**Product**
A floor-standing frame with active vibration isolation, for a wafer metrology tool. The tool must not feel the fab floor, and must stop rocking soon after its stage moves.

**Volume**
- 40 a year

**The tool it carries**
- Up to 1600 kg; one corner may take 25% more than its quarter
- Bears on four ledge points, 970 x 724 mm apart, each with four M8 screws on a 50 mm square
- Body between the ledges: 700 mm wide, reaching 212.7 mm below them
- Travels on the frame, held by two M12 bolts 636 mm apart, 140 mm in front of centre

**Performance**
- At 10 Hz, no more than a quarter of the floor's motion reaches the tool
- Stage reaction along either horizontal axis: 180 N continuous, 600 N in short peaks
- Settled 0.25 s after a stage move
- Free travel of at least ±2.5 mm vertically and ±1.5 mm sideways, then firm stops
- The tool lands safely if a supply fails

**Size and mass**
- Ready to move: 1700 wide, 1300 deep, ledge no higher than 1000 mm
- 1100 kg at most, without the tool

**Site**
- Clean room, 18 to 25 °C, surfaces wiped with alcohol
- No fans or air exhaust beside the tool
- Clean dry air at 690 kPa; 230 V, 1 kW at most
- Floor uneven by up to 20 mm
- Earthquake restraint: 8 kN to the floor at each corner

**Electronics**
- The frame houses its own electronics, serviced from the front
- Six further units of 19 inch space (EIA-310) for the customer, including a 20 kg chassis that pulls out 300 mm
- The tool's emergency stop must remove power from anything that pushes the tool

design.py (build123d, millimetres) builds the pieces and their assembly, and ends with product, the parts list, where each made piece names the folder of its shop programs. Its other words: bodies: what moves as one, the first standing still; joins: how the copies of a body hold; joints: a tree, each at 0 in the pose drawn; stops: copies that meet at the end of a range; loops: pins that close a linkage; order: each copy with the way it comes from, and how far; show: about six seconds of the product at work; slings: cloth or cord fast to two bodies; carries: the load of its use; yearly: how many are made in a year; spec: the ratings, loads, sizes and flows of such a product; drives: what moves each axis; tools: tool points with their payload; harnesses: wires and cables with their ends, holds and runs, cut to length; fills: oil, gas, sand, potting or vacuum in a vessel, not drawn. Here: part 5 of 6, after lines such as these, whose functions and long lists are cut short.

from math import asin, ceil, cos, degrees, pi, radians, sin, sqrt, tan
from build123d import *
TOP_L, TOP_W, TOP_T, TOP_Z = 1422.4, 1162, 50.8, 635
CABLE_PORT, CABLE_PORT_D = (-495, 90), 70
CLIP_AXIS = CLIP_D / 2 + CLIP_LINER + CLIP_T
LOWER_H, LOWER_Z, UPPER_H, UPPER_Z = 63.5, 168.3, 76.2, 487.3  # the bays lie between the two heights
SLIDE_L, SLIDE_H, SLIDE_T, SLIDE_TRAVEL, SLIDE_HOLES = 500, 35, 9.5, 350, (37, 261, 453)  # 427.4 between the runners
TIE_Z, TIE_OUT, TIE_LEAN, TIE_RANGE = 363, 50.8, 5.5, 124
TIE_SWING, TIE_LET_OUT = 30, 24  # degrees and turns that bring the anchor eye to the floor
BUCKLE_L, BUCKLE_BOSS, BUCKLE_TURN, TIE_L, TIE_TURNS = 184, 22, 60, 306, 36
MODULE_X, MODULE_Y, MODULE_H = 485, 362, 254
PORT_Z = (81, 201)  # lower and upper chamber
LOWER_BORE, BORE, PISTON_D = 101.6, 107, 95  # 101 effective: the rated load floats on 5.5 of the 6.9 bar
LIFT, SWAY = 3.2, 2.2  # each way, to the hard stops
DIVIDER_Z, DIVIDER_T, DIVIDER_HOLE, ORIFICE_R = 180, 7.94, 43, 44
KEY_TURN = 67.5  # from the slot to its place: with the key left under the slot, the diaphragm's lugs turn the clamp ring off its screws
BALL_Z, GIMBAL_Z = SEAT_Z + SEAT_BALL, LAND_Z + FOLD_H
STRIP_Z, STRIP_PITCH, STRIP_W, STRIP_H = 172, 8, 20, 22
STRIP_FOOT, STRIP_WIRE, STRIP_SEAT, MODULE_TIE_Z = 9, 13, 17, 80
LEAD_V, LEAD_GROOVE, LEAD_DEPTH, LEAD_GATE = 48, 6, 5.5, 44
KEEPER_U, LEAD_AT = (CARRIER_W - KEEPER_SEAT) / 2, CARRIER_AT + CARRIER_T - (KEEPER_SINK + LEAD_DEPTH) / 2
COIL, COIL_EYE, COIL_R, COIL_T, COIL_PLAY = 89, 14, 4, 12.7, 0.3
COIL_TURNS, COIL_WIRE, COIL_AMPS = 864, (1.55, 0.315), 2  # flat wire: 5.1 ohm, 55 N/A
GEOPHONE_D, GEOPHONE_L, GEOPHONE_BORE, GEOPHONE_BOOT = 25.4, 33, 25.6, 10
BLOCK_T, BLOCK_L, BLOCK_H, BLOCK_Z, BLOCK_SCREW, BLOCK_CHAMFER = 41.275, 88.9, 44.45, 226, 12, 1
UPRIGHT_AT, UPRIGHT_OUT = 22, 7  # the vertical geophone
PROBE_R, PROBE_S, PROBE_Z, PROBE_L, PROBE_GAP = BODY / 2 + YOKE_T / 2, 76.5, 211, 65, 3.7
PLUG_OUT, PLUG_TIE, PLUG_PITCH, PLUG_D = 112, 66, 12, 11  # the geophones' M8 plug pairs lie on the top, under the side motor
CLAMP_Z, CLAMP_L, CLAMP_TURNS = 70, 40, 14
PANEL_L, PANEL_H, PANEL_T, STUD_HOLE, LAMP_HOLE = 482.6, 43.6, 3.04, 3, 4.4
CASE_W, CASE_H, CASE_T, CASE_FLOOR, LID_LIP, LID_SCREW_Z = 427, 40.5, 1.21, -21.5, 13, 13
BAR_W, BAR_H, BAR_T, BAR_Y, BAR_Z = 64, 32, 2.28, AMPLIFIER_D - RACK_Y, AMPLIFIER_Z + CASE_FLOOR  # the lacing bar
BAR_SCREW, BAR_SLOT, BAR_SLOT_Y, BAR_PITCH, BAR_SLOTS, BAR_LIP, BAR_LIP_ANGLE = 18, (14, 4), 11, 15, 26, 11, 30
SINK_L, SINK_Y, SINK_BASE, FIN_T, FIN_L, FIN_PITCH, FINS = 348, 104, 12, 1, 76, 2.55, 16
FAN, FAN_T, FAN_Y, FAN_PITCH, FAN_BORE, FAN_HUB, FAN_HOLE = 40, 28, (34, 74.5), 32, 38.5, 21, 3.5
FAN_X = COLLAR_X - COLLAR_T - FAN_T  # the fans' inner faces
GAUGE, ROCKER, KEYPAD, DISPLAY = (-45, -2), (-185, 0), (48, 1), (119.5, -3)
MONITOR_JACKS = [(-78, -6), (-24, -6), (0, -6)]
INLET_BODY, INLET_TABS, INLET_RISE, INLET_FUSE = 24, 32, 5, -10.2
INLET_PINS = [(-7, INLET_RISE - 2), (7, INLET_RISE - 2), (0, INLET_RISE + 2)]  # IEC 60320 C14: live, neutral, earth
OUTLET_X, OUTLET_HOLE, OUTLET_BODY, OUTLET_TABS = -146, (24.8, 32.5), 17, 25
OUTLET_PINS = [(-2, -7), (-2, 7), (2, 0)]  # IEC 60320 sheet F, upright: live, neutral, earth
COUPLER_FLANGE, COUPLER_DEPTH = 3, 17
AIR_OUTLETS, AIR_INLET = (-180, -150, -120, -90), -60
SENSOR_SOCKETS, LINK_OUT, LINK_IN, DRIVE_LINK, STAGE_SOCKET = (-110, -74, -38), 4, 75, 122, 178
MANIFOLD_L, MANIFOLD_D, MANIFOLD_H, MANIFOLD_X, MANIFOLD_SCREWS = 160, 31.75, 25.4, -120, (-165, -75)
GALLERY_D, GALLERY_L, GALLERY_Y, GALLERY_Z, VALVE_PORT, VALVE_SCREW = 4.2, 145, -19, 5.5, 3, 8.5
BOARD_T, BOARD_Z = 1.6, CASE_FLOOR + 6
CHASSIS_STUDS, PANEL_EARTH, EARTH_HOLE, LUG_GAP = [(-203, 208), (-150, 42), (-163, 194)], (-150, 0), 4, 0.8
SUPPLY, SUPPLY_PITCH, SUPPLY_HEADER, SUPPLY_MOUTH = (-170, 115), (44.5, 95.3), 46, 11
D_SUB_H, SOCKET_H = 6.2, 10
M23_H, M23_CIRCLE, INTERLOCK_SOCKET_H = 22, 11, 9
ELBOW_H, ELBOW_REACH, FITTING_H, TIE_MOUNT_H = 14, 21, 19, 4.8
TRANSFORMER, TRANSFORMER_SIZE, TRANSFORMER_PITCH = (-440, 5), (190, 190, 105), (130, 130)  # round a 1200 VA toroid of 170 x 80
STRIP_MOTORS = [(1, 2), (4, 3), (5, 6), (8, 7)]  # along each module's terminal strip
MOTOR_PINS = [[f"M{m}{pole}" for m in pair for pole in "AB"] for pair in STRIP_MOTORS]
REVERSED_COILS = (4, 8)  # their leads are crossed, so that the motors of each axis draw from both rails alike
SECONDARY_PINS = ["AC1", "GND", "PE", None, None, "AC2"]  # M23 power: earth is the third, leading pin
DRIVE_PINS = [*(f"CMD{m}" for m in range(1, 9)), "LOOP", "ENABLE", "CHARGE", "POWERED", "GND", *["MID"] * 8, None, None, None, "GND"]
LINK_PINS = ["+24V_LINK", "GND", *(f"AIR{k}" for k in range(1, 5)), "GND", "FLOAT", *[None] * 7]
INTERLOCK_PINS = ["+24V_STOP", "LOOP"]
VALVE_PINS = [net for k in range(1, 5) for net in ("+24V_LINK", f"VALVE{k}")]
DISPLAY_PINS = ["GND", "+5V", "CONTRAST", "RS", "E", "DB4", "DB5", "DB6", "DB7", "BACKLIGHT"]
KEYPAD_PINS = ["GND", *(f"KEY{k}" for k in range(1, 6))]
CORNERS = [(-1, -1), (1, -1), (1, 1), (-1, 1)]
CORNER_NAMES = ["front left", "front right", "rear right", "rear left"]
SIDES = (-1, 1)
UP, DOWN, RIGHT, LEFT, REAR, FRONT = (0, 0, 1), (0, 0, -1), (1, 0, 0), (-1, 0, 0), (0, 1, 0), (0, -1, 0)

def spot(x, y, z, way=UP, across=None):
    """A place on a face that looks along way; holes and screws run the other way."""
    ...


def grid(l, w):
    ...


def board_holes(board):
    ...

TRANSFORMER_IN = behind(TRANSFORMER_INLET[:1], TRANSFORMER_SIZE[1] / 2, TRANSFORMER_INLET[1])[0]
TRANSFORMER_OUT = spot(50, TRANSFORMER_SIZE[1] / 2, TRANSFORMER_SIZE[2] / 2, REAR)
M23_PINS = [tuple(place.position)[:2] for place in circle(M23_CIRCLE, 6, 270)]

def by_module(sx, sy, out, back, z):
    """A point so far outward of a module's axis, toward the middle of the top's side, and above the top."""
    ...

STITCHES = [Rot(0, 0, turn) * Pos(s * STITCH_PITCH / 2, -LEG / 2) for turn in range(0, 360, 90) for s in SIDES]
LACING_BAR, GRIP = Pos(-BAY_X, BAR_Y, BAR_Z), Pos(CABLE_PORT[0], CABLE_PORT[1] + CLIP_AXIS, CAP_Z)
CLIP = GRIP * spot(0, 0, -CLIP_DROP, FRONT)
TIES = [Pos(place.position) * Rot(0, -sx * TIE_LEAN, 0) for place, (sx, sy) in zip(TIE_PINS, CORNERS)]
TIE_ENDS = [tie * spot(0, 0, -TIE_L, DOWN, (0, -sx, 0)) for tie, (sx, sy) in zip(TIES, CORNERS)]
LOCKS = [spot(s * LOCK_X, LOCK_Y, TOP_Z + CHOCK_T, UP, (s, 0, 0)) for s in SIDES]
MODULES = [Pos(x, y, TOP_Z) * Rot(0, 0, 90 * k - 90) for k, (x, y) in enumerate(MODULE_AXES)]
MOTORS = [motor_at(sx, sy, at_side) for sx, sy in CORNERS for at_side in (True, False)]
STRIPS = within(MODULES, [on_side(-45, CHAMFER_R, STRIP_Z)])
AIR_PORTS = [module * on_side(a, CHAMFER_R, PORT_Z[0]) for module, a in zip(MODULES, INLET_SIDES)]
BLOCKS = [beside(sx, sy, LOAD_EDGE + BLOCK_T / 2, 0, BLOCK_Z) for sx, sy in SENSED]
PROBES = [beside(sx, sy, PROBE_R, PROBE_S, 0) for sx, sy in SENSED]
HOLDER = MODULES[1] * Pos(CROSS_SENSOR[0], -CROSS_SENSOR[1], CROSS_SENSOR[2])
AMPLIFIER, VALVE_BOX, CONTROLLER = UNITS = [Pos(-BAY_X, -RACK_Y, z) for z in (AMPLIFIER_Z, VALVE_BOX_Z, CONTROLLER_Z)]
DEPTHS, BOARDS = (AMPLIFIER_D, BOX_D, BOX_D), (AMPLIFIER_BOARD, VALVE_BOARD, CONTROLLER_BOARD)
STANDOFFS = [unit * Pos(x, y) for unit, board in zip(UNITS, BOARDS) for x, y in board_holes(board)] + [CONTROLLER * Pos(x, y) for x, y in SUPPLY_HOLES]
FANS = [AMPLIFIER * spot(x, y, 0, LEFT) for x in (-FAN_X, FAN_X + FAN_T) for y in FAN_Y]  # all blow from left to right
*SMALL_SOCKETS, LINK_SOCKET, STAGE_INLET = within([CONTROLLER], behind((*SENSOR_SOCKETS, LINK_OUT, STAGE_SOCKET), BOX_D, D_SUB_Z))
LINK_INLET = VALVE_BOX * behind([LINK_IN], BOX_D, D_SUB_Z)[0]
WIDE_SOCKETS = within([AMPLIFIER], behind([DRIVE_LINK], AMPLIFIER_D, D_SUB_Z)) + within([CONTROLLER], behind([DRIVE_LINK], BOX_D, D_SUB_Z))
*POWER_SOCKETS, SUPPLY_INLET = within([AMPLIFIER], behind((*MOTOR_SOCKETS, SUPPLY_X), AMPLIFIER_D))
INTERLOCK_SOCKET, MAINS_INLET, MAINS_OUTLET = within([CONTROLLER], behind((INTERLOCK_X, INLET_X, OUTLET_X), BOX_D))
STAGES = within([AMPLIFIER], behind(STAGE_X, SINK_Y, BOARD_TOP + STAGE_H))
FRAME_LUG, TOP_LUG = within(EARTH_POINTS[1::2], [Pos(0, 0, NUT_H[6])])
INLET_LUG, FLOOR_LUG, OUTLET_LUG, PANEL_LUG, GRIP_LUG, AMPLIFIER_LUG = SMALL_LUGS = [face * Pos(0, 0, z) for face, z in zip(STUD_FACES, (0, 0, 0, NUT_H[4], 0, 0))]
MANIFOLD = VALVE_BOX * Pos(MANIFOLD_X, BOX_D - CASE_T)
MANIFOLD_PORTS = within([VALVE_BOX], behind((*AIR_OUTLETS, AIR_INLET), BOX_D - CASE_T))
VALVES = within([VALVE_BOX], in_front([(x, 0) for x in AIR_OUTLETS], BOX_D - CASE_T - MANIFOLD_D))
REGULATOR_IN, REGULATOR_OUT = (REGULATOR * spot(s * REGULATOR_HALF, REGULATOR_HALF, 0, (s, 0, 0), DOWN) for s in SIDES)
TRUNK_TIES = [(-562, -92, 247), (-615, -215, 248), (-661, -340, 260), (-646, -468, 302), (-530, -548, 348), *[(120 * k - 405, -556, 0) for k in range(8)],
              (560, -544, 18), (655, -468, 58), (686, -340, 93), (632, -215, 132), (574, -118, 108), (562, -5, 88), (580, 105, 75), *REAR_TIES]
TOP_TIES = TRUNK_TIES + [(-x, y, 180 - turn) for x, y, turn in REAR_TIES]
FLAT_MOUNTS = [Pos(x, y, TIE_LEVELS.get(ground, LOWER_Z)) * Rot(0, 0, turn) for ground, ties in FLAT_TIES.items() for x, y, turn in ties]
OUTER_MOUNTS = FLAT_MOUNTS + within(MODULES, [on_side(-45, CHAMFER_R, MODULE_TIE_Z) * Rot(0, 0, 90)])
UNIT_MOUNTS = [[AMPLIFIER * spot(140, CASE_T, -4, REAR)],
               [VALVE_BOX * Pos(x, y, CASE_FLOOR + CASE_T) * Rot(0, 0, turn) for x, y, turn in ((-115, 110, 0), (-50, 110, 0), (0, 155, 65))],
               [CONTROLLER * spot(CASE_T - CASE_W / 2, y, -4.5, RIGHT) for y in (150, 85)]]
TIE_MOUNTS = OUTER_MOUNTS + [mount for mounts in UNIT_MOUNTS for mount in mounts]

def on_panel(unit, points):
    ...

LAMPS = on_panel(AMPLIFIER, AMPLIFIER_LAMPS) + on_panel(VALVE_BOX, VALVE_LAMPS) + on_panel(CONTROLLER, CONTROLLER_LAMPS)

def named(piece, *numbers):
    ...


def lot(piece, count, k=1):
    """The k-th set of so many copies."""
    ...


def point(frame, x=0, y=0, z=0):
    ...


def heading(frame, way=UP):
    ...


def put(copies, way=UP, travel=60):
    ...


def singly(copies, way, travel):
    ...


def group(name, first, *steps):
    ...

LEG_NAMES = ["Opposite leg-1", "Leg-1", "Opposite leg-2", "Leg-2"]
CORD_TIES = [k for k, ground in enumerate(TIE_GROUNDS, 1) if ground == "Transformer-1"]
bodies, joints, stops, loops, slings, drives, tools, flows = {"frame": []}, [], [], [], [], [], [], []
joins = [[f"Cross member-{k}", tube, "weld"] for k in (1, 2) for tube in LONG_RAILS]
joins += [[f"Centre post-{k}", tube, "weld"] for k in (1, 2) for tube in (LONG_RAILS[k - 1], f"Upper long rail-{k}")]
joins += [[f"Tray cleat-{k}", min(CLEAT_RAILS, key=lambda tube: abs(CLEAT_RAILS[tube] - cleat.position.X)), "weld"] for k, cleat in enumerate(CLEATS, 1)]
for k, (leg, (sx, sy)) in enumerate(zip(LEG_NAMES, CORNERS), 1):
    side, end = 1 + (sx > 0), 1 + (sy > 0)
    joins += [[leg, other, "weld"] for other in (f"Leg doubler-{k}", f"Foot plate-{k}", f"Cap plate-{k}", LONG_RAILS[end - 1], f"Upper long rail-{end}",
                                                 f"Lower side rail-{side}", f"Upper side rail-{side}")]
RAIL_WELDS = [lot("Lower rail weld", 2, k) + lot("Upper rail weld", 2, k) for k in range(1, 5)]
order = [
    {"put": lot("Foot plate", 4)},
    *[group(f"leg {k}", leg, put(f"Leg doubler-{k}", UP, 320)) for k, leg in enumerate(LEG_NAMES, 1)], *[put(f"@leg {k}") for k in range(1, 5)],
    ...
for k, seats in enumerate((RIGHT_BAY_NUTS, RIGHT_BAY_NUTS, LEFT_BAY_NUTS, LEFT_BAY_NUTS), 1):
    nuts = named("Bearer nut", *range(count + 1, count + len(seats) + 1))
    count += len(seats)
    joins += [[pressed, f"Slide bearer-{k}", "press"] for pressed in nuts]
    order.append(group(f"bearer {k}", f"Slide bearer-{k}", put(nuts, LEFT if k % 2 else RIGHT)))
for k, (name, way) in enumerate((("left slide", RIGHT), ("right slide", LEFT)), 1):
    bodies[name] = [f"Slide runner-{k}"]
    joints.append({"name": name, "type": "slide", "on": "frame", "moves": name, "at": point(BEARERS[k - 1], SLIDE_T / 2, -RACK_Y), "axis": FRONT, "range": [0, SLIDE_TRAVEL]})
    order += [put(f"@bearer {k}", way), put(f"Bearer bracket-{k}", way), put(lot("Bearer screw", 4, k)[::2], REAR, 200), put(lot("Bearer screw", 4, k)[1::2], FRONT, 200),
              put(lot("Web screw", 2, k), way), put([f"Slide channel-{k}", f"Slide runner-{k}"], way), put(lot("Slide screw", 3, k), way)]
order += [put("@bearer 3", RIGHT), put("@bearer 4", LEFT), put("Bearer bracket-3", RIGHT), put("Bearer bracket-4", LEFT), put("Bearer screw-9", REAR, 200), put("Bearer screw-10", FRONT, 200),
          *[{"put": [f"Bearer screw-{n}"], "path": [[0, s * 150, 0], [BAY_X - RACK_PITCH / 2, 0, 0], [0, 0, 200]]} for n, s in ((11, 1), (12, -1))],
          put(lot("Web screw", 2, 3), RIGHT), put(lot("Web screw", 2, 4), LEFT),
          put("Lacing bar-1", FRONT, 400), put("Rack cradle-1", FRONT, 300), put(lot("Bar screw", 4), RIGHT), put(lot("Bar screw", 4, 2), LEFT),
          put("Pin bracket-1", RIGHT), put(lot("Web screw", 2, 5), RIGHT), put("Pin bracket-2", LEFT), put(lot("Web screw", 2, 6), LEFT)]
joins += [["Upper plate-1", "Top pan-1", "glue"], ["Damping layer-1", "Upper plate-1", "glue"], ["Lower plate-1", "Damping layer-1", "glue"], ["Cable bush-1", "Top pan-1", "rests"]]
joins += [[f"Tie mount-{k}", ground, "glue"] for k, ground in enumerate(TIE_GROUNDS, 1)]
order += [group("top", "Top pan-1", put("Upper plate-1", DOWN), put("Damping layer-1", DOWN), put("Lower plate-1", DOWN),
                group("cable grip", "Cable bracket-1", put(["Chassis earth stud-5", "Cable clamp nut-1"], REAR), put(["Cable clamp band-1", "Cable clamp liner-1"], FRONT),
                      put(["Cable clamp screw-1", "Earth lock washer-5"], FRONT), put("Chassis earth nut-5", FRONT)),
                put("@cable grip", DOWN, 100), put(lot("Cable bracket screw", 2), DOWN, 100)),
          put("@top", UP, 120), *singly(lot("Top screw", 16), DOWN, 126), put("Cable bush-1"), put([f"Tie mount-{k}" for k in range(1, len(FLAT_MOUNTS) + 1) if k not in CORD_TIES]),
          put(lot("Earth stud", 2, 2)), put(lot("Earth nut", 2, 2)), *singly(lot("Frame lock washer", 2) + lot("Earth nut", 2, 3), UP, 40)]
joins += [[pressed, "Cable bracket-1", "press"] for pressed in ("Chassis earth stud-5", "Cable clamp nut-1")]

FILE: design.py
# The seismic ties swing out to floor anchors, are drawn tight, and are locked by the buckle nut.
# That nut runs on the upper jaw though it is listed with it, and the lower thread is left-handed though only its joint says so
for k, (corner, tie, (sx, sy)) in enumerate(zip(CORNER_NAMES, TIES, CORNERS), 1):
    swing, buckle, end, eye, outward = f"{corner} tie", f"{corner} buckle", f"{corner} tie end", f"{corner} eye", (sx, 0, 0)
    bodies[swing] = [f"Upper jaw-{k}", f"Buckle nut-{k}", f"Jaw bolt-{k}", f"Jaw nut-{k}"]
    bodies[buckle] = [f"Turnbuckle body-{k}"]
    bodies[end] = [f"Lower jaw-{k}", f"Jaw bolt-{k + 4}", f"Jaw nut-{k + 4}"]
    bodies[eye] = [f"Anchor eye-{k}"]  # dangles on its bolt until it is screwed to the floor
    along = {"type": "screw", "at": point(tie), "axis": heading(tie, DOWN), "after": {swing: TIE_SWING}}
    joints += [{"name": swing, "type": "hinge", "on": "frame", "moves": swing, "at": point(tie), "axis": [0, -sx, 0], "range": [0, TIE_RANGE], "holds_by": "hand"},
               {"name": buckle, "on": swing, "moves": buckle, "pitch": 1.75, "range": [0, 360 * TIE_TURNS], **along},
               {"name": end, "on": buckle, "moves": end, "pitch": -1.75, "range": [-360 * TIE_TURNS, 0], **along},
               {"name": eye, "type": "hinge", "on": end, "moves": eye, "at": point(TIE_ENDS[k - 1]), "axis": heading(TIE_ENDS[k - 1], REAR), "slack": True}]
    stops.append({"joint": swing, "at": 0, "between": [f"Upper jaw-{k}", f"Tie lug-{k}"]})
    joins.append([f"Tie lug-{k}", f"Tie plate-{k}", "weld"])
    order += [group(f"{corner} bracket", f"Tie plate-{k}", put(f"Tie lug-{k}", outward)), put(f"@{corner} bracket", outward),
              put(lot("Tie washer", 4, k), outward), put(lot("Tie bolt", 4, k), outward),
              group(swing, [f"Upper jaw-{k}", f"Buckle nut-{k}", f"Turnbuckle body-{k}", f"Lower jaw-{k}"], put(f"Anchor eye-{k}", heading(tie, DOWN)),
                    put(f"Jaw bolt-{k + 4}", heading(tie, outward)), put(f"Jaw nut-{k + 4}", heading(tie, (-sx, 0, 0)))),
              put(f"@{swing}", outward), put(f"Jaw bolt-{k}", FRONT), put(f"Jaw nut-{k}", REAR)]

# Each piston rises with the middle of its diaphragm. When the payload carries the load plate sideways, the
# rod takes the bottom of the well along, and the piston tips in the diaphragm like a gimbal.
# The rod only stands in its seat: the payload, bolted to all four plates, keeps them level. The hangers' lips catch
# the housing 0.5 beyond the top of the stroke, while the plate is still on its stop pins.
# A plate sways as far in every direction; the joint listed is the one along its horizontal motor
# The oil is poured before the piston goes in, a screw jig lowers each outer yoke against the magnets' pull, and the
# module's screws and jet go in with thread-locking compound; none of these is a step of the order
# Of the two pole magnets on a yoke one turns its north to the coil, and the cross magnet turns its north to that one; unlike poles face
# each other across the coil. Seen from outside, the inner yoke's north pole is the upper one, or the left one in a horizontal motor.
AIR_BAR, MOTOR_FORCE, MOTOR_PEAK = 6.9, 110, 385  # the motor at 2 A and at 7 A
OUTER_YOKES = ["Outer yoke-1", "Marked yoke-1", *named("Outer yoke", *range(2, 8))]
TARGET_NAMES = ["Probe target-1", "Opposite target-1", "Probe target-2"]
AIR_FORCE, PAYLOAD_KG = round(AIR_BAR / 10 * pi * ((BORE + PISTON_D) / 4) ** 2), 440
for k, (corner, module, (sx, sy)) in enumerate(zip(CORNER_NAMES, MODULES, CORNERS), 1):
    piston, plate, s = f"{corner} piston", f"{corner} plate", k - 1
    side, end, outward, endward, inward = 2 * k - 1, 2 * k, (sx, 0, 0), (0, sy, 0), (0, -sy, 0)
    pushing = end if sx == sy else side
    hangers = [f"Sensor hanger-{s}" if s else "Coil hanger-5", f"Coil hanger-{k}"]
    fold, lift, sway, port = f"{corner} diaphragm", f"{corner} lift", f"{corner} sway", heading(AIR_PORTS[k - 1])
    along, about = (RIGHT, REAR) if sx == sy else (REAR, RIGHT)
    bodies[fold], pivot = [f"Diaphragm-{k}", f"Diaphragm fabric-{k}"], point(module, z=GIMBAL_Z)
    bodies[piston] = [f"{piece}-{k}" for piece in ("Piston well", "Piston head", "Travel key", "Key screw", "Rod seat")] + lot("Piston screw", 8, k)
    bodies[plate] = [f"Load plate-{k}", f"Support rod-{k}", f"Rod screw-{k}", *hangers, *lot("Coil carrier", 2, k), *lot("Motor coil", 2, k),
                     *lot("Lead sleeve", 2, k), *lot("Lead clamp", 2, k), *lot("Keeper screw", 2, k), *lot("Carrier screw", 4, k), *lot("Hanger screw", 4, k)]
    joints += [{"name": lift, "type": "slide", "on": "frame", "moves": fold, "at": pivot, "axis": UP, "range": [-LIFT, LIFT]},
               {"name": sway, "type": "slide", "on": fold, "moves": plate, "at": pivot, "axis": along, "range": [-SWAY, SWAY]},
               {"name": f"{corner} gimbal", "type": "hinge", "on": plate, "moves": piston, "at": point(module, z=BALL_Z), "axis": about, "range": [-1, 1]}]
    loops.append({"between": [fold, piston], "at": pivot, "axis": about})
    slings += [[ply, "frame", piston] for ply in bodies[fold]]
    stops += [{"joint": lift, "at": LIFT, "between": [f"Travel key-{k}", f"Divider-{k}"]}, {"joint": lift, "at": -LIFT, "between": [f"Load plate-{k}", f"Clamp ring-{k}"]},
              *[{"joint": sway, "at": way * SWAY, "between": [f"Load plate-{k}", f"Stop pin-{4 * k}"]} for way in SIDES]]
    drives += [{"joint": lift, "by": [f"Housing-{k}", f"Diaphragm-{k}"], "rated": AIR_FORCE + MOTOR_FORCE, "peak": AIR_FORCE + MOTOR_PEAK, "speed": 30},
               {"joint": sway, "by": [f"Magnet-{4 * pushing}", f"Motor coil-{pushing}"], "rated": MOTOR_FORCE, "peak": MOTOR_PEAK, "speed": 30, "with": lift}]
    flows.append({"of": "air", "bar": AIR_BAR, "in": point(AIR_PORTS[k - 1], z=FITTING_H - 3), "out": point(module, ORIFICE_R, 0, PORT_Z[1])})
    joins.append([*bodies[fold], "overmould"])  # the piston head and the clamp ring shut the beads in their grooves
    tools.append({"on": f"Load plate-{k}", "at": point(module, z=MODULE_H), "payload_kg": PAYLOAD_KG})
    joins += [[f"Housing-{k}", f"Base plate-{k}", "weld"], [f"Oil cup-{k}", f"Divider-{k}", "weld"], [f"Divider-{k}", f"Housing-{k}", "weld"],  # TIG, airtight
              [f"Rod seat-{k}", f"Piston well-{k}", "rests"], *[[stop, f"Clamp ring-{k}", "press"] for stop in lot("Stop pin", 4, k)]]
    mount = f"Tie mount-{len(FLAT_MOUNTS) + k}"
    joins.append([mount, f"Housing-{k}", "glue"])
    fixed = [put(mount, heading(STRIPS[k - 1]))]
    floating = [group(plate, f"Load plate-{k}", put(f"Support rod-{k}", DOWN), put(f"Rod screw-{k}")), put(f"@{plate}", UP, 180)]
    for m, way, edgeways, hanger in ((side, outward, endward, hangers[0]), (end, endward, outward, hangers[1])):
        inner, outer = ([*lot("Magnet", 2, n), f"Cross magnet-{n}"] for n in (2 * m - 1, 2 * m))
        joins += [[magnet, f"Inner yoke-{m}", "glue"] for magnet in inner] + [[magnet, OUTER_YOKES[m - 1], "glue"] for magnet in outer]
        joins += [[f"Motor coil-{m}", f"Coil carrier-{m}", "glue"], [f"Yoke dowel-{m}", f"Inner yoke-{m}", "press"]]
        fixed += [group(f"magnet unit {m}", f"Inner yoke-{m}", put([f"Yoke dowel-{m}", *inner[:2]], way), put([f"Yoke spacer-{m}", inner[2]], way),
                        group(f"outer half {m}", OUTER_YOKES[m - 1], *[put(magnets, [-v for v in way]) for magnets in (outer[:2], outer[2])]),
                        put(f"@outer half {m}", way), put(lot("Yoke screw", 2, m), way, 80)),
                  put(f"@magnet unit {m}", way), put(lot("Motor screw", 4, m), way, 90)]
        floating += [group(f"coil unit {m}", f"Coil carrier-{m}", put(f"Motor coil-{m}", way), put(f"Lead sleeve-{m}", way), put(f"Lead clamp-{m}", way), put(f"Keeper screw-{m}", way),
                           put(hanger, [-v for v in way]), put(lot("Carrier screw", 2, m), way)),
                     put(f"@coil unit {m}", edgeways, 160), put(lot("Hanger screw", 2, m))]
    fixed += [put(f"Terminal strip-{k}", heading(STRIPS[k - 1])), put(lot("Terminal screw", 2, k), heading(STRIPS[k - 1]))]
    if s:
        bodies[plate] += [f"{piece}-{s}" for piece in ("Sensor block", "Horizontal geophone", "Vertical geophone")] + [TARGET_NAMES[s - 1]]
        bodies[plate] += lot("Block screw", 2, s) + lot("Geophone screw", 2, s) + lot("Target screw", 2, s)
        fixed += [put(f"Probe bracket-{s}", inward), put(lot("Bracket screw", 2, s), inward), put(f"Right height probe-{s}" if sx > 0 else "Left height probe-1"),
                  put(f"Probe nut-{2 * s - 1}"), put(f"Probe nut-{2 * s}", DOWN, 45)]
        floating += [group(f"{corner} sensors", f"Sensor block-{s}", put(f"Horizontal geophone-{s}", endward), put(f"Vertical geophone-{s}", DOWN), put(lot("Geophone screw", 2, s), outward)),
                     put(f"@{corner} sensors", outward), put(lot("Block screw", 2, s), outward), put(TARGET_NAMES[s - 1], inward), put(lot("Target screw", 2, s), inward)]
    if s == 1:
        bodies[plate] += ["Geophone holder-1", "Cross geophone-1", *lot("Holder screw", 2)]
        joins.append(["Cross geophone-1", "Geophone holder-1", "glue"])
        floating += [group("cross sensor", "Geophone holder-1", put("Cross geophone-1", LEFT)), put("@cross sensor", endward), put(lot("Holder screw", 2), DOWN)]
    order += [group(f"{corner} module", f"Base plate-{k}", put(f"Housing-{k}"),
                    group(f"{corner} damper", f"Divider-{k}", put(f"Oil cup-{k}", DOWN)), put(f"@{corner} damper", UP, 180), put(f"Orifice-{k}"),
                    put([f"Air fitting-{k}", f"Port plug-{3 * k - 2}"], port), put(lot("Port plug", 3, k)[1:], [-v for v in port]),
                    group(piston, f"Piston well-{k}", put(f"Travel key-{k}", DOWN, 130), put(f"Key screw-{k}", heading(module, RIGHT)),
                          group(fold, f"Diaphragm fabric-{k}", put(f"Diaphragm-{k}", DOWN)), put(f"@{fold}"),
                          put(f"Piston head-{k}"), put(lot("Piston screw", 8, k)), put(f"Rod seat-{k}", UP, 180)),
                    {**put(f"@{piston}", UP, 170), "turn": {"at": point(module), "axis": UP, "angle": KEY_TURN}},
                    group(f"{corner} ring", f"Clamp ring-{k}", put(lot("Stop pin", 4, k))), put(f"@{corner} ring"), put(lot("Ring screw", 8, k)),
                    *fixed, *floating),
              put(f"@{corner} module"), *singly(lot("Module washer", 4, k) + lot("Module bolt", 4, k), UP, 30)]

# The shipping restraints clamp the payload's sides while it rests on the chocks, bolted to them.
# The nut is then run back against the angle to lock the screw, though it is listed with the screw
for k, (name, s) in enumerate((("left clamp", -1), ("right clamp", 1)), 1):
    bodies[name] = [f"Clamp knob-{k}", f"Clamp nut-{k}", f"Clamp pad-{k}"]
    joints.append({"name": name, "type": "screw", "on": "frame", "moves": name, "at": point(LOCKS[k - 1], z=CLAMP_Z), "axis": [-s, 0, 0], "pitch": 1.5, "range": [0, 360 * CLAMP_TURNS]})
    stops.append({"joint": name, "at": 360 * CLAMP_TURNS, "between": [f"Clamp knob-{k}", f"Shipping angle-{k}"]})
    joins += [[gusset, f"Shipping angle-{k}", "weld"] for gusset in lot("Shipping gusset", 2, k)] + [[f"Clamp pad-{k}", f"Clamp knob-{k}", "snap"]]
    order += [put(f"Shipping chock-{k}"), group(name, f"Shipping angle-{k}", put(lot("Shipping gusset", 2, k), UP, 130), put(f"Clamp knob-{k}", (s, 0, 0)),
                                                *singly([f"Clamp nut-{k}", f"Clamp pad-{k}"], (-s, 0, 0), 60)),
              put(f"@{name}"), put(lot("Shipping bolt", 4, k), UP, 150)]


def unit_mounts(k):
    first = len(OUTER_MOUNTS) + sum(map(len, UNIT_MOUNTS[:k - 1])) + 1
    return range(first, first + len(UNIT_MOUNTS[k - 1]))


def rack_unit(k, name, lamps, soldered, jack_screws, *steps):
    """Builds a unit on the bench, its board first, and screws it into the left bay."""
    pan, panel, board = f"{name} chassis-1", f"{name} panel-1", f"{name} board-1"
    studs = lot("Panel stud", 4, k) + ([*named("Panel stud", 13, 14), "Chassis earth stud-4"] if k == 3 else [])
    counts = [len(board_holes(sizes)) for sizes in BOARDS]
    numbers = range(sum(counts[:k - 1]) + 1, (len(STANDOFFS) if k == 3 else sum(counts[:k])) + 1)
    standoffs, nuts, screws = named("Standoff", *numbers) + (lot("Chassis earth stud", len(CHASSIS_STUDS)) if k == 3 else []), lot("Clinch nut", 4, k), lot("Lid screw", 4, k)
    joins.extend([[part, pan, "press"] for part in standoffs + nuts] + [[part, panel, "press"] for part in studs] + [[lamp, panel, "snap"] for lamp in lamps])
    joins.extend([[part, board, "solder"] for part in soldered] + [[f"Tie mount-{n}", pan, "glue"] for n in unit_mounts(k)])
    return [group(name, pan, put(standoffs, DOWN), put(nuts[:2], RIGHT), put(nuts[2:], LEFT), *IN_REAR_WALL.get(name, []),
                  group(board, board, put(soldered)), {"put": [f"@{board}"], "path": [[0, -18, 0], [0, 0, 50]]}, *([put("Power supply-1")] if k == 3 else []),
                  put(named("Jack screw", *jack_screws), REAR), put(named("Board screw", *numbers)),
                  group(panel, panel, put(studs + lamps, FRONT)), put(f"@{panel}", FRONT), put(lot("Panel nut", 4, k), REAR),
                  *[{"put": [f"Tie mount-{n}"], "path": [heading(TIE_MOUNTS[n - 1], (0, 0, 5)), [0, 0, 50]]} for n in unit_mounts(k)], *steps,
                  put("Amplifier lid-1" if k == 1 else f"Box lid-{k - 1}"), put(screws[:2], LEFT), put(screws[2:], RIGHT)),
            put(f"@{name}", FRONT, DEPTHS[k - 1] + 50), put(lot("Rack screw", 4, k), FRONT)]


FROM_INSIDE = [[0, -15, 0], [0, 0, 50]]
IN_REAR_WALL = {"Amplifier": [put("Chassis earth stud-6", REAR)], "Valve": [put(lot("Pilot pin", 2), REAR), put(lot("Pilot screw", 2), FRONT)]}
joins += [["Switch housing-1", "Controller panel-1", "snap"], *[[f"Mains {way}-1", "Controller chassis-1", "snap"] for way in ("inlet", "outlet")], ["Keypad-1", "Controller panel-1", "glue"]]
order += rack_unit(3, "Controller", named("Panel lamp", 4, 5, 6), [*lot("Small socket", 3), "Link socket-1", "Stage inlet-1", "Wide socket-2"], (*range(3, 13), 15, 16),
                   put("Interlock socket-1", REAR), {"put": ["Interlock nut-1"], "path": FROM_INSIDE}, put("Bridging plug-1", REAR),
                   put(["Switch housing-1", "Switch rocker-1"], FRONT), put(lot("Monitor jack", 3) + ["Keypad-1"], FRONT),
                   put(lot("Monitor nut", 3) + ["Display-1", "Mains inlet-1", "Mains outlet-1"], REAR), put(named("Panel nut", 13, 14), REAR),
                   put(lot("Earth lock washer", len(CHASSIS_STUDS))), put(lot("Chassis earth nut", len(CHASSIS_STUDS))), *singly(["Chassis earth nut-7", "Earth lock washer-4", "Chassis earth nut-4"], REAR, 20))
order += rack_unit(2, "Valve", named("Panel lamp", 2, 3), ["Link inlet-1"], (1, 2), put("Pressure gauge-1", FRONT), put("Gauge nut-1", REAR),
                   group("valve block", "Manifold-1", put(lot("Servo valve", 4), FRONT), put(lot("Valve screw", 8), FRONT), put("Gauge fitting-1", RIGHT)), put("@valve block"),
                   put(lot("Manifold screw", 2), REAR), *singly(named("Air fitting", *range(5, 10)), REAR, 60))
# The output stages and the thermal trip are screwed to the heat sink first, and only then soldered, from above.
ON_SINK = ["Thermal trip-1", *lot("Power stage", len(STAGES))]
joins += [[part, "Amplifier board-1", "solder"] for part in ON_SINK] + [[part, "Air baffle-1", "press"] for part in lot("Baffle standoff", 3)]
joins.append(["Chassis earth stud-6", "Amplifier chassis-1", "press"])
order += rack_unit(1, "Amplifier", ["Panel lamp-1"], ["Wide socket-1"], (13, 14),
                   group("baffle", "Air baffle-1", put(lot("Baffle standoff", 3), REAR)), put("@baffle"), put(lot("Baffle screw", 3), FRONT), put(lot("Fan collar", 2)),
                   *[put([f"Fan frame-{k}", f"Fan rotor-{k}"]) for k in range(1, 5)], put(lot("Fan screw", 8), LEFT), put(lot("Fan screw", 8, 2), RIGHT),
                   put("Heat sink-1"), put(lot("Sink screw", 4), DOWN), put(lot("Stage pad", len(STAGES))), put(ON_SINK), put(lot("Stage screw", len(STAGES)) + ["Trip screw-1"], REAR),
                   put([*lot("Power socket", 4), "Supply inlet-1"], REAR), {"put": [*lot("Socket nut", 4), "Inlet nut-1"], "path": FROM_INSIDE},
                   *singly(["Earth lock washer-6", "Chassis earth nut-6"], FRONT, 20))
order += [group("air set", "Filter regulator-1", put("Air fitting-10", LEFT), put("Air elbow-1", RIGHT), put("Regulator plate-1", FRONT), put(lot("Regulator screw", 2), FRONT)),
          put("@air set", REAR), put(lot("Plate screw", 2), REAR)]

# Of the stand's welds, the beads on the feet and on the outer faces are drawn.
joins += [[bead, leg, "weld"] for k, leg in enumerate(LEG_NAMES, 1) for bead in lot("Foot weld", len(STITCHES), k) + RAIL_WELDS[k - 1]]

bodies["mains switch"] = ["Switch rocker-1"]
joints.append({"name": "mains switch", "type": "hinge", "on": "frame", "moves": "mains switch", "at": point(on_panel(CONTROLLER, [ROCKER])[0], z=1.1), "axis": LEFT, "range": [0, 16]})
FAN_NAMES = [f"{place} {side} fan" for side in ("inlet", "outlet") for place in ("front", "rear")]
for k, name in enumerate(FAN_NAMES, 1):
    bodies[name] = [f"Fan rotor-{k}"]
    joints.append({"name": name, "type": "hinge", "on": "frame", "moves": name, "at": point(FANS[k - 1], z=FAN_T / 2), "axis": heading(FANS[k - 1])})
    drives.append({"joint": name, "by": [f"Fan frame-{k}", f"Fan rotor-{k}"], "rated": 0.002, "peak": 0.004, "speed": 108000})


def floated(lifts, sways):
    return {f"{corner} {axis}": part * travel for axis, parts, travel in (("lift", lifts, LIFT), ("sway", sways, SWAY)) for corner, part in zip(CORNER_NAMES, parts)}


LEVEL = (0, 0, 0, 0)
show = [
    {"move": floated((-1, -1, -1, -1), LEVEL), "seconds": 0.5},
    {"move": {f"{corner} tie": TIE_SWING for corner in CORNER_NAMES} | {"left slide": SLIDE_TRAVEL, "right slide": SLIDE_TRAVEL}, "seconds": 1.2},
    {"move": {f"{corner} {end}": way * 360 * TIE_LET_OUT for corner in CORNER_NAMES for end, way in (("buckle", 1), ("tie end", -1))}
     | {"left slide": 0, "right slide": 0, "mains switch": 16}, "seconds": 0.8},
    {"move": floated((1, 1, 1, 1), LEVEL) | dict.fromkeys(FAN_NAMES, 1440), "seconds": 0.8},
    {"move": floated((-0.9, 0.9, 0.9, -0.9), (1, 0, 1, 0)), "seconds": 0.5},
    {"move": floated((0.7, -0.7, -0.7, 0.7), (-1, 0, -1, 0)), "seconds": 0.5},
    {"move": floated((0.5, 0.5, -0.5, -0.5), (0, 1, 0, 1)), "seconds": 0.5},
    {"move": floated((-0.3, -0.3, 0.3, 0.3), (0, -1, 0, -1)), "seconds": 0.5},
    {"move": floated(LEVEL, LEVEL), "seconds": 0.7},
]

# ---------------------------------------------------------------- wiring and air lines
# Supplies: mains 230 V, 6 A, at the controller's fused inlet, the machine's only one. The rocker breaks both poles, to the 24 V 4 A supply and to the outlet
# for "Transformer cord"; from the transformer 2 x 32 V, 18 A rms, to the amplifier by "Motor supply". Air at 6.9 bar from the regulator by "Air supply".
# Eight motors, 2 A (7 A peak, 8.5 A in all from each rail): amplifier channels, by "Table" to the terminal strips and on by the coil leads.
# All eight at 2 A put 530 W into the heat sink. It then stands at 67 C at the trip and 81 C at its outlet end, and the hottest junction at 115 C.
# Seven geophones, each by its own M8 plug, and three probes: controller inputs, by "Table". Four servo valves: the valve board, fed by "Valve link".
# The amplifier board takes its commands by "Drive link". Its relays break both lines of the motor supply. Their coils hang on the controller's 24 V through the
# interlock socket and the thermal trip: the tool's emergency stop and the trip each take the motors' power away. The four fans are fed ahead of the relays, and run on.
# A relay on the controller board, its coil between LOOP and GND, feeds +24V_LINK: the emergency stop takes the valves' power away too, the trip doesn't.
# Inside the units: "Mains" and "Controller supply"; "Secondary" and "Motor outlet"; leads to valves, fans, lamps, jacks, display and keypad.
# Earth: the controller's chassis, panel and outlet from its inlet, the stand and the amplifier from the transformer; "Top bond" bridges the top's damping layer.
CORES = ("brown", "white", "blue", "black", "grey", "pink", "red", "violet", "orange")  # from pin 1, as on M12 cord sets


def end_on(copy, by, frame, z=0, **more):
    return {"on": copy, "by": by, "at": point(frame, z=z), "out": heading(frame), "row": heading(frame, RIGHT), **more}


def tie_at(k, bundle):
    return {"tie": f"Tie mount-{k}", "at": point(TIE_MOUNTS[k - 1], z=TIE_MOUNT_H + bundle / 2), "along": heading(TIE_MOUNTS[k - 1], RIGHT)}


def along_ties(first, last):
    """The ties of those mounts in turn, and between them the lengths of a smooth curve."""
    way = [f"tie {first}"]
    for k in range(first, last):
        mounts = TIE_MOUNTS[k - 1:k + 1]
        curve = Spline(*[mount.position for mount in mounts], tangents=[heading(mount, RIGHT) for mount in mounts])
        way += [ceil(round(curve.length, 1)), f"tie {k + 1}"]
    return way


def laced(x, bundle):
    return {"tie": "Lacing bar-1", "at": point(LACING_BAR, x, BAR_SLOT_Y, -BAR_T - bundle / 2), "along": REAR}


def ring_on(stud, size, face, out):
    return {"on": stud, "by": f"ring M{size}", "at": point(face), "out": out, "row": heading(face)}


def earth_lead(name, mm2, first, second, way, **more):
    return {"name": name, "ends": {"a": first, "b": second}, "runs": [["a", *way, "b"]], "wires": [["PE", "a.1", "b.1", f"{mm2} mm2 green-yellow"]], **more}


def tied(*via):
    return {"via": list(via), "cover": "ties"}


def patch(name, kind, d, first, second, way, nets=(), amps=0, colours=CORES, **more):
    cores = [[net, str(n + 1), str(n + 1), *(("green-yellow", 0) if net == "PE" else (colours[n % len(colours)], amps))] for n, net in enumerate(nets) if net]
    return {"name": name, "ends": {"a": first, "b": second}, "runs": [["a", *way, "b"]],
            "cables": [{"kind": kind, "d": d, "from": "a", "to": "b", **({"cores": cores} if cores else {})}], **more}


BUNDLES = (27, 27, 25, *[23] * 10, *[19] * 4, *[16] * 4, 10, 16, 10)  # across, at each tie on the top
TO_BAR = 149  # from the valve box or the controller to the lacing bar
# For each module: the free lengths of its motor cable, hose and sensor cables from the amplifier or the lacing bar to their bundles under the top,
# and where its cables, hose and probe lead leave the bundle, with their lengths.
TAILS = [(120, 122, None), (125, 110, 110), (142, 109, 126), (162, 118, 147)]
BRANCHES = [(("tie 3", 295), ("tie 2", 145), None), (("tie 13", 275), ("tie 17", 170), ("tie 17", 195)),
            (("tie 22", 315), ("tie 21", 145), ("tie 21", 180)), (("tie 24", 315), ("tie 23", 145), ("tie 23", 180))]
TO_PLUG_TIE, TO_SOCKET, FROM_PLUG = (120, 90, 90), (40, 36.5, 40), (105, 112, 120)  # the geophones' cables leave the bundle with the probe's
*AIR_TIES, LINK_TIE = range(len(FLAT_MOUNTS) - 3, len(FLAT_MOUNTS) + 1)

harnesses, ends, lines = [], {}, []
holds = {f"tie {k}": tie_at(k, bundle) for k, bundle in enumerate(BUNDLES, 1)}
holds |= {"under": {"by": "Cable clamp liner-1", "at": point(CLIP, z=CLIP_AXIS), "along": UP}, "over": {"at": [*CABLE_PORT, TOP_Z], "along": UP},
          "power": {"at": [-442, 25, 476], "along": [-0.55, 0.78, 0.3]}, "loom": {"at": [-390, -28, 437], "along": [-0.5, 0.87, 0]}}
runs = [tied("power", 128, "under"), tied("loom", 220, "under"), ["under", 79, "over"], tied("over", 270, [-512, 40, 708], "tie 1"), along_ties(1, len(TRUNK_TIES)),
        tied("over", 240, [-535, 120, 705], f"tie {len(TRUNK_TIES) + 1}"), along_ties(len(TRUNK_TIES) + 1, len(TOP_TIES))]
for k, ((sx, sy), tails, (cables, hose, probe_lead)) in enumerate(zip(CORNERS, TAILS, BRANCHES), 1):
    s, strip, front_right = k - 1, STRIPS[k - 1], k == 2
    amplifier, motors, valve, spring, sensors, fork = (f"{name} {k}" for name in ("amplifier", "motors", "valve", "spring", "sensors", "fork"))
    ends |= {amplifier: end_on(f"Power socket-{k}", "M12 power 5", POWER_SOCKETS[s], SOCKET_H, keyed="coloured sleeve"),
             motors: end_on(f"Terminal strip-{k}", "ferrule", strip * spot(0, -STRIP_W / 2, STRIP_WIRE, FRONT), pitch=STRIP_PITCH),
             valve: end_on(f"Air fitting-{k + 4}", "fitting", MANIFOLD_PORTS[s], FITTING_H), spring: end_on(f"Air fitting-{k}", "fitting", AIR_PORTS[s], FITTING_H)}
    coils, nets = STRIP_MOTORS[s], MOTOR_PINS[s]
    lines += [{"kind": "4x1.5 screened grey cable", "d": 9, "from": amplifier, "to": motors,
               "cores": [[net, str(n), str(n), colour, 2] for n, (net, colour) in enumerate(zip(nets, CORES), 1)]},
              {"kind": "white PU hose 6x4", "d": 6, "from": valve, "to": spring}]
    for m, way in zip(coils, SIDES):
        groove, edgeward = MOTORS[m - 1] * Pos(0, 0, LEAD_AT), (-way, 0, 0)
        harnesses.append({"name": f"Coil leads {m}", "runs": [["coil", 42, "groove", 57, "strip"]],
                          "ends": {"coil": end_on(f"Motor coil-{m}", "lead", groove * spot(0, COIL / 2 + 2.2, 0, edgeward), pitch=2),
                                   "strip": end_on(f"Terminal strip-{k}", "ferrule", strip * spot(way * STRIP_PITCH, STRIP_W / 2, STRIP_WIRE, REAR), pitch=STRIP_PITCH)},
                          "holds": {"groove": {"by": f"Lead sleeve-{m}", "at": point(groove, -way * KEEPER_U, LEAD_V), "along": heading(groove, edgeward)}},
                          "wires": [[f"M{m}{pole}", f"coil.{3 - n if m in REVERSED_COILS else n}", f"strip.{n}", "AWG22 white silicone", 2] for n, pole in enumerate("AB", 1)]})
    holds[fork] = tie_at(len(FLAT_MOUNTS) + k, 13)
    approach = [by_module(sx, sy, *p) for p in ([(45, -165, 18), (92, -112, 28)] if front_right else [(170, -50, 14), (140, -110, 20)])]
    holds[f"hose tie {k}"] = laced(AIR_OUTLETS[s], 6)
    runs += [[amplifier, tails[0], "power"], [valve, TO_BAR, f"hose tie {k}", tails[1], "loom"]]
    runs += [[*cables, *approach, fork], [fork, 78, motors], [*hose, spring]]
    if not probe_lead:
        continue
    ends[sensors] = end_on(f"Small socket-{s}", "D-sub 9", SMALL_SOCKETS[s - 1], D_SUB_H - CASE_T, keyed="coloured sleeve")
    holds[f"sensor tie {k}"] = laced(BAR_PITCH * round(SENSOR_SOCKETS[s - 1] / BAR_PITCH), 9.4)
    runs.append({"via": [sensors, TO_BAR, f"sensor tie {k}", tails[2], "loom"], "cover": "grey sleeve"})
    ends[f"probe {k}"] = end_on(f"Right height probe-{s}" if sx > 0 else "Left height probe-1", "M12 4", PROBES[s - 1] * spot(0, 0, PROBE_Z - PROBE_L, DOWN), exit=[0, -sy, 0])
    lines.append({"kind": "3x0.34 grey cable", "d": 5, "from": sensors, "to": f"probe {k}",
                  "cores": [["+24V_PROBE", "7", "1", "brown", 0.02], ["GND", "8", "3", "blue", 0.02], [f"HEIGHT{k}", "9", "4", "black", 0.01]]})
    runs.append([*probe_lead, f"probe {k}"])
    geophones = [(f"Vertical geophone-{s}", BLOCKS[s - 1] * spot(0, UPRIGHT_AT - GEOPHONE_D / 2, -BLOCK_H / 2 - 4, FRONT), 202),
                 (f"Horizontal geophone-{s}", BLOCKS[s - 1] * spot(0, -BLOCK_L / 2 - 3 - GEOPHONE_BOOT, 0, FRONT), 182),
                 ("Cross geophone-1", HOLDER * spot(2 + GEOPHONE_BOOT, 0, 0, RIGHT), 185)]
    # Each geophone's own lead is tied to its module, beside the motor cable, and ends in a plug
    plug_tie, pigtail, mount = f"plug tie {k}", f"Geophone leads {k}", len(FLAT_MOUNTS) + k
    holds[plug_tie] = tie_at(len(TOP_TIES) + s, 6)
    runs.append(tied(probe_lead[0], TO_PLUG_TIE[s - 1], plug_tie))
    leads = {"name": pigtail, "ends": {}, "holds": {"tie": {**tie_at(mount, 6), "at": point(TIE_MOUNTS[mount - 1], 0, 8 * sx * sy, TIE_MOUNT_H + 3)}}, "runs": [], "cables": []}
    for n, (copy, frame, length) in enumerate(geophones[:2 + front_right], 1):
        socket, plug, geophone = f"geophone {k}{n}", f"plug {n}", f"geophone {n}"
        at = by_module(sx, sy, PLUG_OUT + PLUG_PITCH * (n - 2), 0, PLUG_D / 2 + 0.5)
        ends[socket] = end_on("Top pan-1", "M8 3", spot(*at, (0, -sy, 0)), mates=f"{pigtail}.{plug}", keyed="coloured sleeve")
        leads["ends"] |= {geophone: end_on(copy, "lead", frame, pitch=3), plug: end_on("Top pan-1", "M8 3", spot(*at, (0, sy, 0)), mates=f"Table.{socket}", keyed="coloured sleeve")}
        runs.append([plug_tie, TO_SOCKET[n - 1], socket])
        leads["runs"] += [[plug, FROM_PLUG[n - 1], "tie", length, *([by_module(sx, sy, 122, -82, 160)] if n == 1 else []), geophone]]
        for harness_cables, first, second, pins in ((lines, sensors, socket, (2 * n - 1, 2 * n)), (leads["cables"], geophone, plug, (1, 2))):
            harness_cables.append({"kind": "2x0.14 screened black flex cable", "d": 3, "from": first, "to": second,
                                   "cores": [[f"VEL{k}{n}A", str(pins[0]), "1", "red", 0.01], [f"VEL{k}{n}B", str(pins[1]), "3", "black", 0.01]]})
    harnesses.append(leads)


def lead_set(name, unit, ref, end, length, nets, size, colours, amps):
    """Wires from a part in a rack unit to a header on the unit's board."""
    return {"name": name, "after": LAST_INSIDE[unit], "ends": {"part": end, "board": {"board": f"{unit} board-1", "ref": ref}}, "runs": [["part", length, "board"]],
            "wires": [[net, f"part.{n}", f"board.{n}", f"{size} {colour}", amps] for n, (net, colour) in enumerate(zip(nets, colours), 1)]}


def ribbon(name, ref, end, length, nets):
    return {"name": name, "after": LAST_INSIDE["Controller"], "ends": {"part": end, "board": {"board": "Controller board-1", "ref": ref}}, "runs": [["part", length, "board"]],
            "cables": [{"kind": f"FFC {len(nets)}-way 1.0 pitch", "from": "part", "to": "board", "cores": [[net, str(n), str(n), "white", 0.03] for n, net in enumerate(nets, 1)]}]}


def back_of(frame, depth, x=0, y=0):
    return frame * spot(x, y, -depth, DOWN)


def terminals(copy, by, frame, depth, pins):
    """An end on the back of a panel part; pins: x and y of each, as seen from the front."""
    middle = [sum(values) / len(pins) for values in zip(*pins)]
    return end_on(copy, by, back_of(frame, depth, *middle), pins={str(n): point(frame, x, y, -depth) for n, (x, y) in enumerate(pins, 1)})


# Inside the rack units
LAST_INSIDE = {"Amplifier": "Socket nut-1", "Valve": "Air fitting-9", "Controller": "Panel nut-13"}
PAIR, MAINS_AMPS, PRIMARY_AMPS = ("red", "black"), 6.2, 5
SECONDARY_AMPS, SINK_GAP = 18, (SINK_L / 2 + FAN_X) / 2  # the way for leads between heat sink and fans
for k, (socket, nets) in enumerate(zip(POWER_SOCKETS, MOTOR_PINS), 1):
    harnesses.append(lead_set(f"Motor outlet {k}", "Amplifier", f"J{k}", terminals(f"Power socket-{k}", "solder", socket, 10, grid(5.5, 5.5)), 48, nets, "AWG20", CORES, COIL_AMPS))
WINDINGS = ("AC1", "GND", "AC2")
cups, earth_cup = (terminals("Supply inlet-1", "solder", SUPPLY_INLET, 10, [M23_PINS[SECONDARY_PINS.index(net)] for net in nets]) for nets in (WINDINGS, ["PE"]))
harnesses += [lead_set("Secondary", "Amplifier", "J5", cups, 35, WINDINGS, "4 mm2", ("yellow", "black", "violet"), SECONDARY_AMPS),
              earth_lead("Amplifier earth", 2.5, earth_cup, ring_on("Chassis earth stud-6", 4, AMPLIFIER_LUG, RIGHT), [64], after=LAST_INSIDE["Amplifier"]),
              lead_set("Interlock leads", "Controller", "J17", terminals("Interlock socket-1", "solder", INTERLOCK_SOCKET, 8, [(-1.7, 0), (1.7, 0)]), 35, INTERLOCK_PINS, "AWG26", ("red", "orange"), 0.15)]
for k, (s, y, ref) in enumerate(((-1, FAN_Y[0], "J7"), (-1, FAN_Y[1], "J8"), (1, FAN_Y[0], "J10"), (1, FAN_Y[1], "J11")), 1):
    root = spot(s * FAN_X, y + FAN / 2 - 3, -10, (-s, 4, 0), UP) if y == FAN_Y[0] else spot(s * (FAN_X + 9), y + FAN / 2, -8, REAR)
    leads = lead_set(f"Fan leads {k}", "Amplifier", ref, end_on(f"Fan frame-{k}", "lead", AMPLIFIER * root, pitch=1.5), 45, ("+12V", "GND"), "AWG26", PAIR, 0.5)
    if y == FAN_Y[0]:  # taped to the rear fan's frame, off the heat sink
        tape = {"by": "tape", "on": f"Fan frame-{k + 1}", "at": point(AMPLIFIER, s * (FAN_X - 1.1), FAN_Y[1] + FAN / 2 - 3, -12), "along": REAR}
        leads |= {"holds": {"tape": tape}, "runs": [["part", 41, "tape", 46, point(AMPLIFIER, s * (FAN_X + 1.5), SINK_Y + 8, -8), "board"]]}
    harnesses.append(leads)
LAMP_LEADS = [("Amplifier", "J9", 74), ("Valve", "J3", 75), ("Valve", "J4", 75), ("Controller", "J11", 65), ("Controller", "J12", 65), ("Controller", "J13", 60)]
for k, (lamp, (unit, ref, length)) in enumerate(zip(LAMPS, LAMP_LEADS), 1):
    nets = f"LAMP{k}", "FLOAT" if k == 3 else "GND"
    leads = lead_set(f"Lamp leads {k}", unit, ref, end_on(f"Panel lamp-{k}", "lead", back_of(lamp, 10), pitch=1.5), length, nets, "AWG28", PAIR, 0.01)
    if unit == "Amplifier":  # round the heat sink, taped to the floor between it and the fans
        tapes = {f"tape {n}": {"by": "tape", "on": "Amplifier chassis-1", "at": point(AMPLIFIER, SINK_GAP, y, CASE_FLOOR + CASE_T + 1), "along": REAR} for n, y in ((1, 28), (2, 76))}
        mount = unit_mounts(1)[0]
        leads |= {"after": f"Tie mount-{mount}", "holds": {"tie": tie_at(mount, 2), **tapes},
                  "runs": [["part", 72, point(AMPLIFIER, 78, 12, -5), point(AMPLIFIER, 100, 10, -5), "tie", 65, "tape 1", 48, "tape 2", length, point(AMPLIFIER, 180, 100, -13), point(AMPLIFIER, 196, 112, -6), "board"]]}
    harnesses.append(leads)
for k, jack in enumerate(on_panel(CONTROLLER, MONITOR_JACKS), 1):
    cups = end_on(f"Monitor jack-{k}", "solder", back_of(jack, 15), pins={"1": point(jack, z=-15), "2": point(jack, 3.5, 0, -10)})
    harnesses.append(lead_set(f"Jack leads {k}", "Controller", f"J{7 + k}", cups, 55, (f"JACK{k}", "GND"), "AWG26", ("white", "black"), 0.01))
valve_ties = {f"tie {n}": tie_at(mount, 3 + n) for n, mount in enumerate(unit_mounts(2)[:2], 1)}
rocker, supply = on_panel(CONTROLLER, [ROCKER])[0], CONTROLLER * Pos(*SUPPLY, BOARD_Z + SUPPLY_MOUTH)
harnesses += [
    {"name": "Valve leads", "after": LAST_INSIDE["Valve"], "holds": valve_ties,
     "ends": {"board": {"board": "Valve board-1", "ref": "J2"}, **{f"valve {k}": end_on(f"Servo valve-{k}", "lead", valve, 45, pitch=2) for k, valve in enumerate(VALVES, 1)}},
     "runs": [["valve 1", 90, "tie 1"], ["valve 2", 65, "tie 1"], ["valve 3", 95, "tie 2"], ["valve 4", 70, "tie 2"], ["tie 1", 70, "tie 2", 95, "board"]],
     "wires": [[net, f"valve {n // 2 + 1}.{n % 2 + 1}", f"board.{n + 1}", f"AWG26 {PAIR[n % 2]}", 0.17] for n, net in enumerate(VALVE_PINS)]},

    {"name": "Mains", "after": LAST_INSIDE["Controller"], "holds": {f"tie {n}": tie_at(mount, 6) for n, mount in enumerate(unit_mounts(3), 1)},
     "ends": {"inlet": terminals("Mains inlet-1", "spade 4.8", MAINS_INLET, INLET_TABS, INLET_PINS[:2]), "rocker": terminals("Switch housing-1", "spade 6.3", rocker, 26, grid(11, 10)[:2]),
              "switched": terminals("Switch housing-1", "spade 6.3", rocker, 26, grid(11, 10)[:1:-1]), "supply": end_on("Power supply-1", "JST VH 3", supply * Pos(0, -SUPPLY_HEADER)),
              "outlet": terminals("Mains outlet-1", "spade 4.8", MAINS_OUTLET, OUTLET_TABS, OUTLET_PINS[:2])},
     "runs": [["inlet", 54, "tie 1", 70, "tie 2", 60, "rocker"], ["outlet", 85, "tie 1"], ["tie 2", 60, "switched"], ["switched", 44, "supply"]],
     "wires": [["L", "inlet.1", "rocker.1", "1 mm2 brown", MAINS_AMPS], ["N", "inlet.2", "rocker.2", "1 mm2 blue", MAINS_AMPS],
               ["L1", "switched.1", "outlet.1", "1 mm2 brown", PRIMARY_AMPS], ["N1", "switched.2", "outlet.2", "1 mm2 blue", PRIMARY_AMPS],  # twin crimps at the rocker
               ["L1", "switched.1", "supply.1", "0.75 mm2 brown", 1.2], ["N1", "switched.2", "supply.3", "0.75 mm2 blue", 1.2]]},
    earth_lead("Protective earth", 1, terminals("Mains inlet-1", "spade 4.8", MAINS_INLET, INLET_TABS, INLET_PINS[2:]), ring_on("Chassis earth stud-1", 4, INLET_LUG, FRONT), [60], after=LAST_INSIDE["Controller"]),
    earth_lead("Outlet earth", 1, terminals("Mains outlet-1", "spade 4.8", MAINS_OUTLET, OUTLET_TABS, OUTLET_PINS[2:]), ring_on("Chassis earth stud-3", 4, OUTLET_LUG, FRONT), [44], after=LAST_INSIDE["Controller"]),
    earth_lead("Panel earth", 0.75, ring_on("Chassis earth stud-2", 4, FLOOR_LUG, RIGHT), ring_on("Chassis earth stud-4", 4, PANEL_LUG, RIGHT), [70], after="Chassis earth nut-7"),
    earth_lead("Frame earth", 2.5, end_on("Transformer-1", "lead", Pos(*TRANSFORMER, LOWER_Z) * spot(-TRANSFORMER_SIZE[0] / 2, 60, 50, LEFT)), ring_on("Earth stud-2", 6, FRAME_LUG, REAR), [112]),
    earth_lead("Top bond", 2.5, ring_on("Earth stud-4", 6, TOP_LUG, RIGHT), ring_on("Chassis earth stud-5", 4, GRIP_LUG, UP),
               [135, [CABLE_PORT[0] - 34, CABLE_PORT[1], TOP_Z + 9], [CABLE_PORT[0] - 25, CABLE_PORT[1] + 5, TOP_Z - 25]]),
    lead_set("Controller supply", "Controller", "J7", end_on("Power supply-1", "JST VH 2", supply * Pos(0, SUPPLY_HEADER)), 55, ("+24V", "GND"), "AWG20", PAIR, 1.5),
    ribbon("Display ribbon", "J14", end_on("Display-1", "lead", CONTROLLER * spot(DISPLAY[0], CASE_T + 6, DISPLAY[1] - 4, REAR)), 60, DISPLAY_PINS),
    ribbon("Keypad tail", "J15", end_on("Keypad-1", "lead", CONTROLLER * spot(KEYPAD[0], -PANEL_T, KEYPAD[1], REAR)), 75, KEYPAD_PINS),
    {"name": "Table", "ends": ends, "holds": holds, "runs": runs, "cables": lines},
    patch("Valve link", "9x0.14 grey cable", 5, end_on("Link socket-1", "D-sub 15", LINK_SOCKET, D_SUB_H - CASE_T), end_on("Link inlet-1", "D-sub 15", LINK_INLET, D_SUB_H - CASE_T),
          [320, [-310, -100, 260], "tie", 360, [-180, -90, 290]], holds={"tie": tie_at(LINK_TIE, 5)}, nets=LINK_PINS, amps=0.7),
    patch("Drive link", "25x0.14 screened grey cable", 8, end_on("Wide socket-2", "D-sub 25", WIDE_SOCKETS[1], D_SUB_H - CASE_T), end_on("Wide socket-1", "D-sub 25", WIDE_SOCKETS[0], D_SUB_H - CASE_T),
          [360, [-129, -90, 352], [-129, -35, 407]], nets=DRIVE_PINS, amps=0.15),
    patch("Transformer cord", "3x1 black mains cord", 7.2, end_on("Mains outlet-1", "C13", MAINS_OUTLET * Rot(0, 0, -90), COUPLER_FLANGE), end_on("Transformer-1", "C13", Pos(*TRANSFORMER, LOWER_Z) * TRANSFORMER_IN),
          [225, *along_ties(*CORD_TIES), 185, [-480, 180, 250]], holds={f"tie {k}": tie_at(k, 7.2) for k in CORD_TIES}, nets=("L1", "N1", "PE"), amps=PRIMARY_AMPS, colours=("brown", "blue")),
    patch("Motor supply", "4x4 black cable", 11.4, end_on("Transformer-1", "M23 6", Pos(*TRANSFORMER, LOWER_Z) * TRANSFORMER_OUT, M23_H),
          end_on("Supply inlet-1", "M23 6", SUPPLY_INLET, M23_H), [560, [-330, 265, 285], [-255, 100, 435]], nets=SECONDARY_PINS, amps=SECONDARY_AMPS),
    patch("Air supply", "black PU hose 6x4", 6, end_on("Air elbow-1", "fitting", REGULATOR_OUT * spot(ELBOW_REACH, 0, ELBOW_H, RIGHT)),
          end_on("Air fitting-9", "fitting", MANIFOLD_PORTS[4], FITTING_H), [280, *along_ties(AIR_TIES[0], AIR_TIES[-1]), 475, "bar", TO_BAR],
          holds={f"tie {k}": tie_at(k, 6) for k in AIR_TIES} | {"bar": laced(AIR_INLET, 6)}),
    patch("Gauge line", "white PU hose 4x2.5", 4, end_on("Gauge fitting-1", "fitting", MANIFOLD * spot(MANIFOLD_L / 2, GALLERY_Y, GALLERY_Z, RIGHT), FITTING_H),
          end_on("Pressure gauge-1", "fitting", VALVE_BOX * spot(GAUGE[0], 24 - PANEL_T, GAUGE[1], REAR)), [75, "tie", 150, point(VALVE_BOX, -22, 108, -2)],
          holds={"tie": tie_at(unit_mounts(2)[2], 4)}, after=LAST_INSIDE["Valve"]),
]
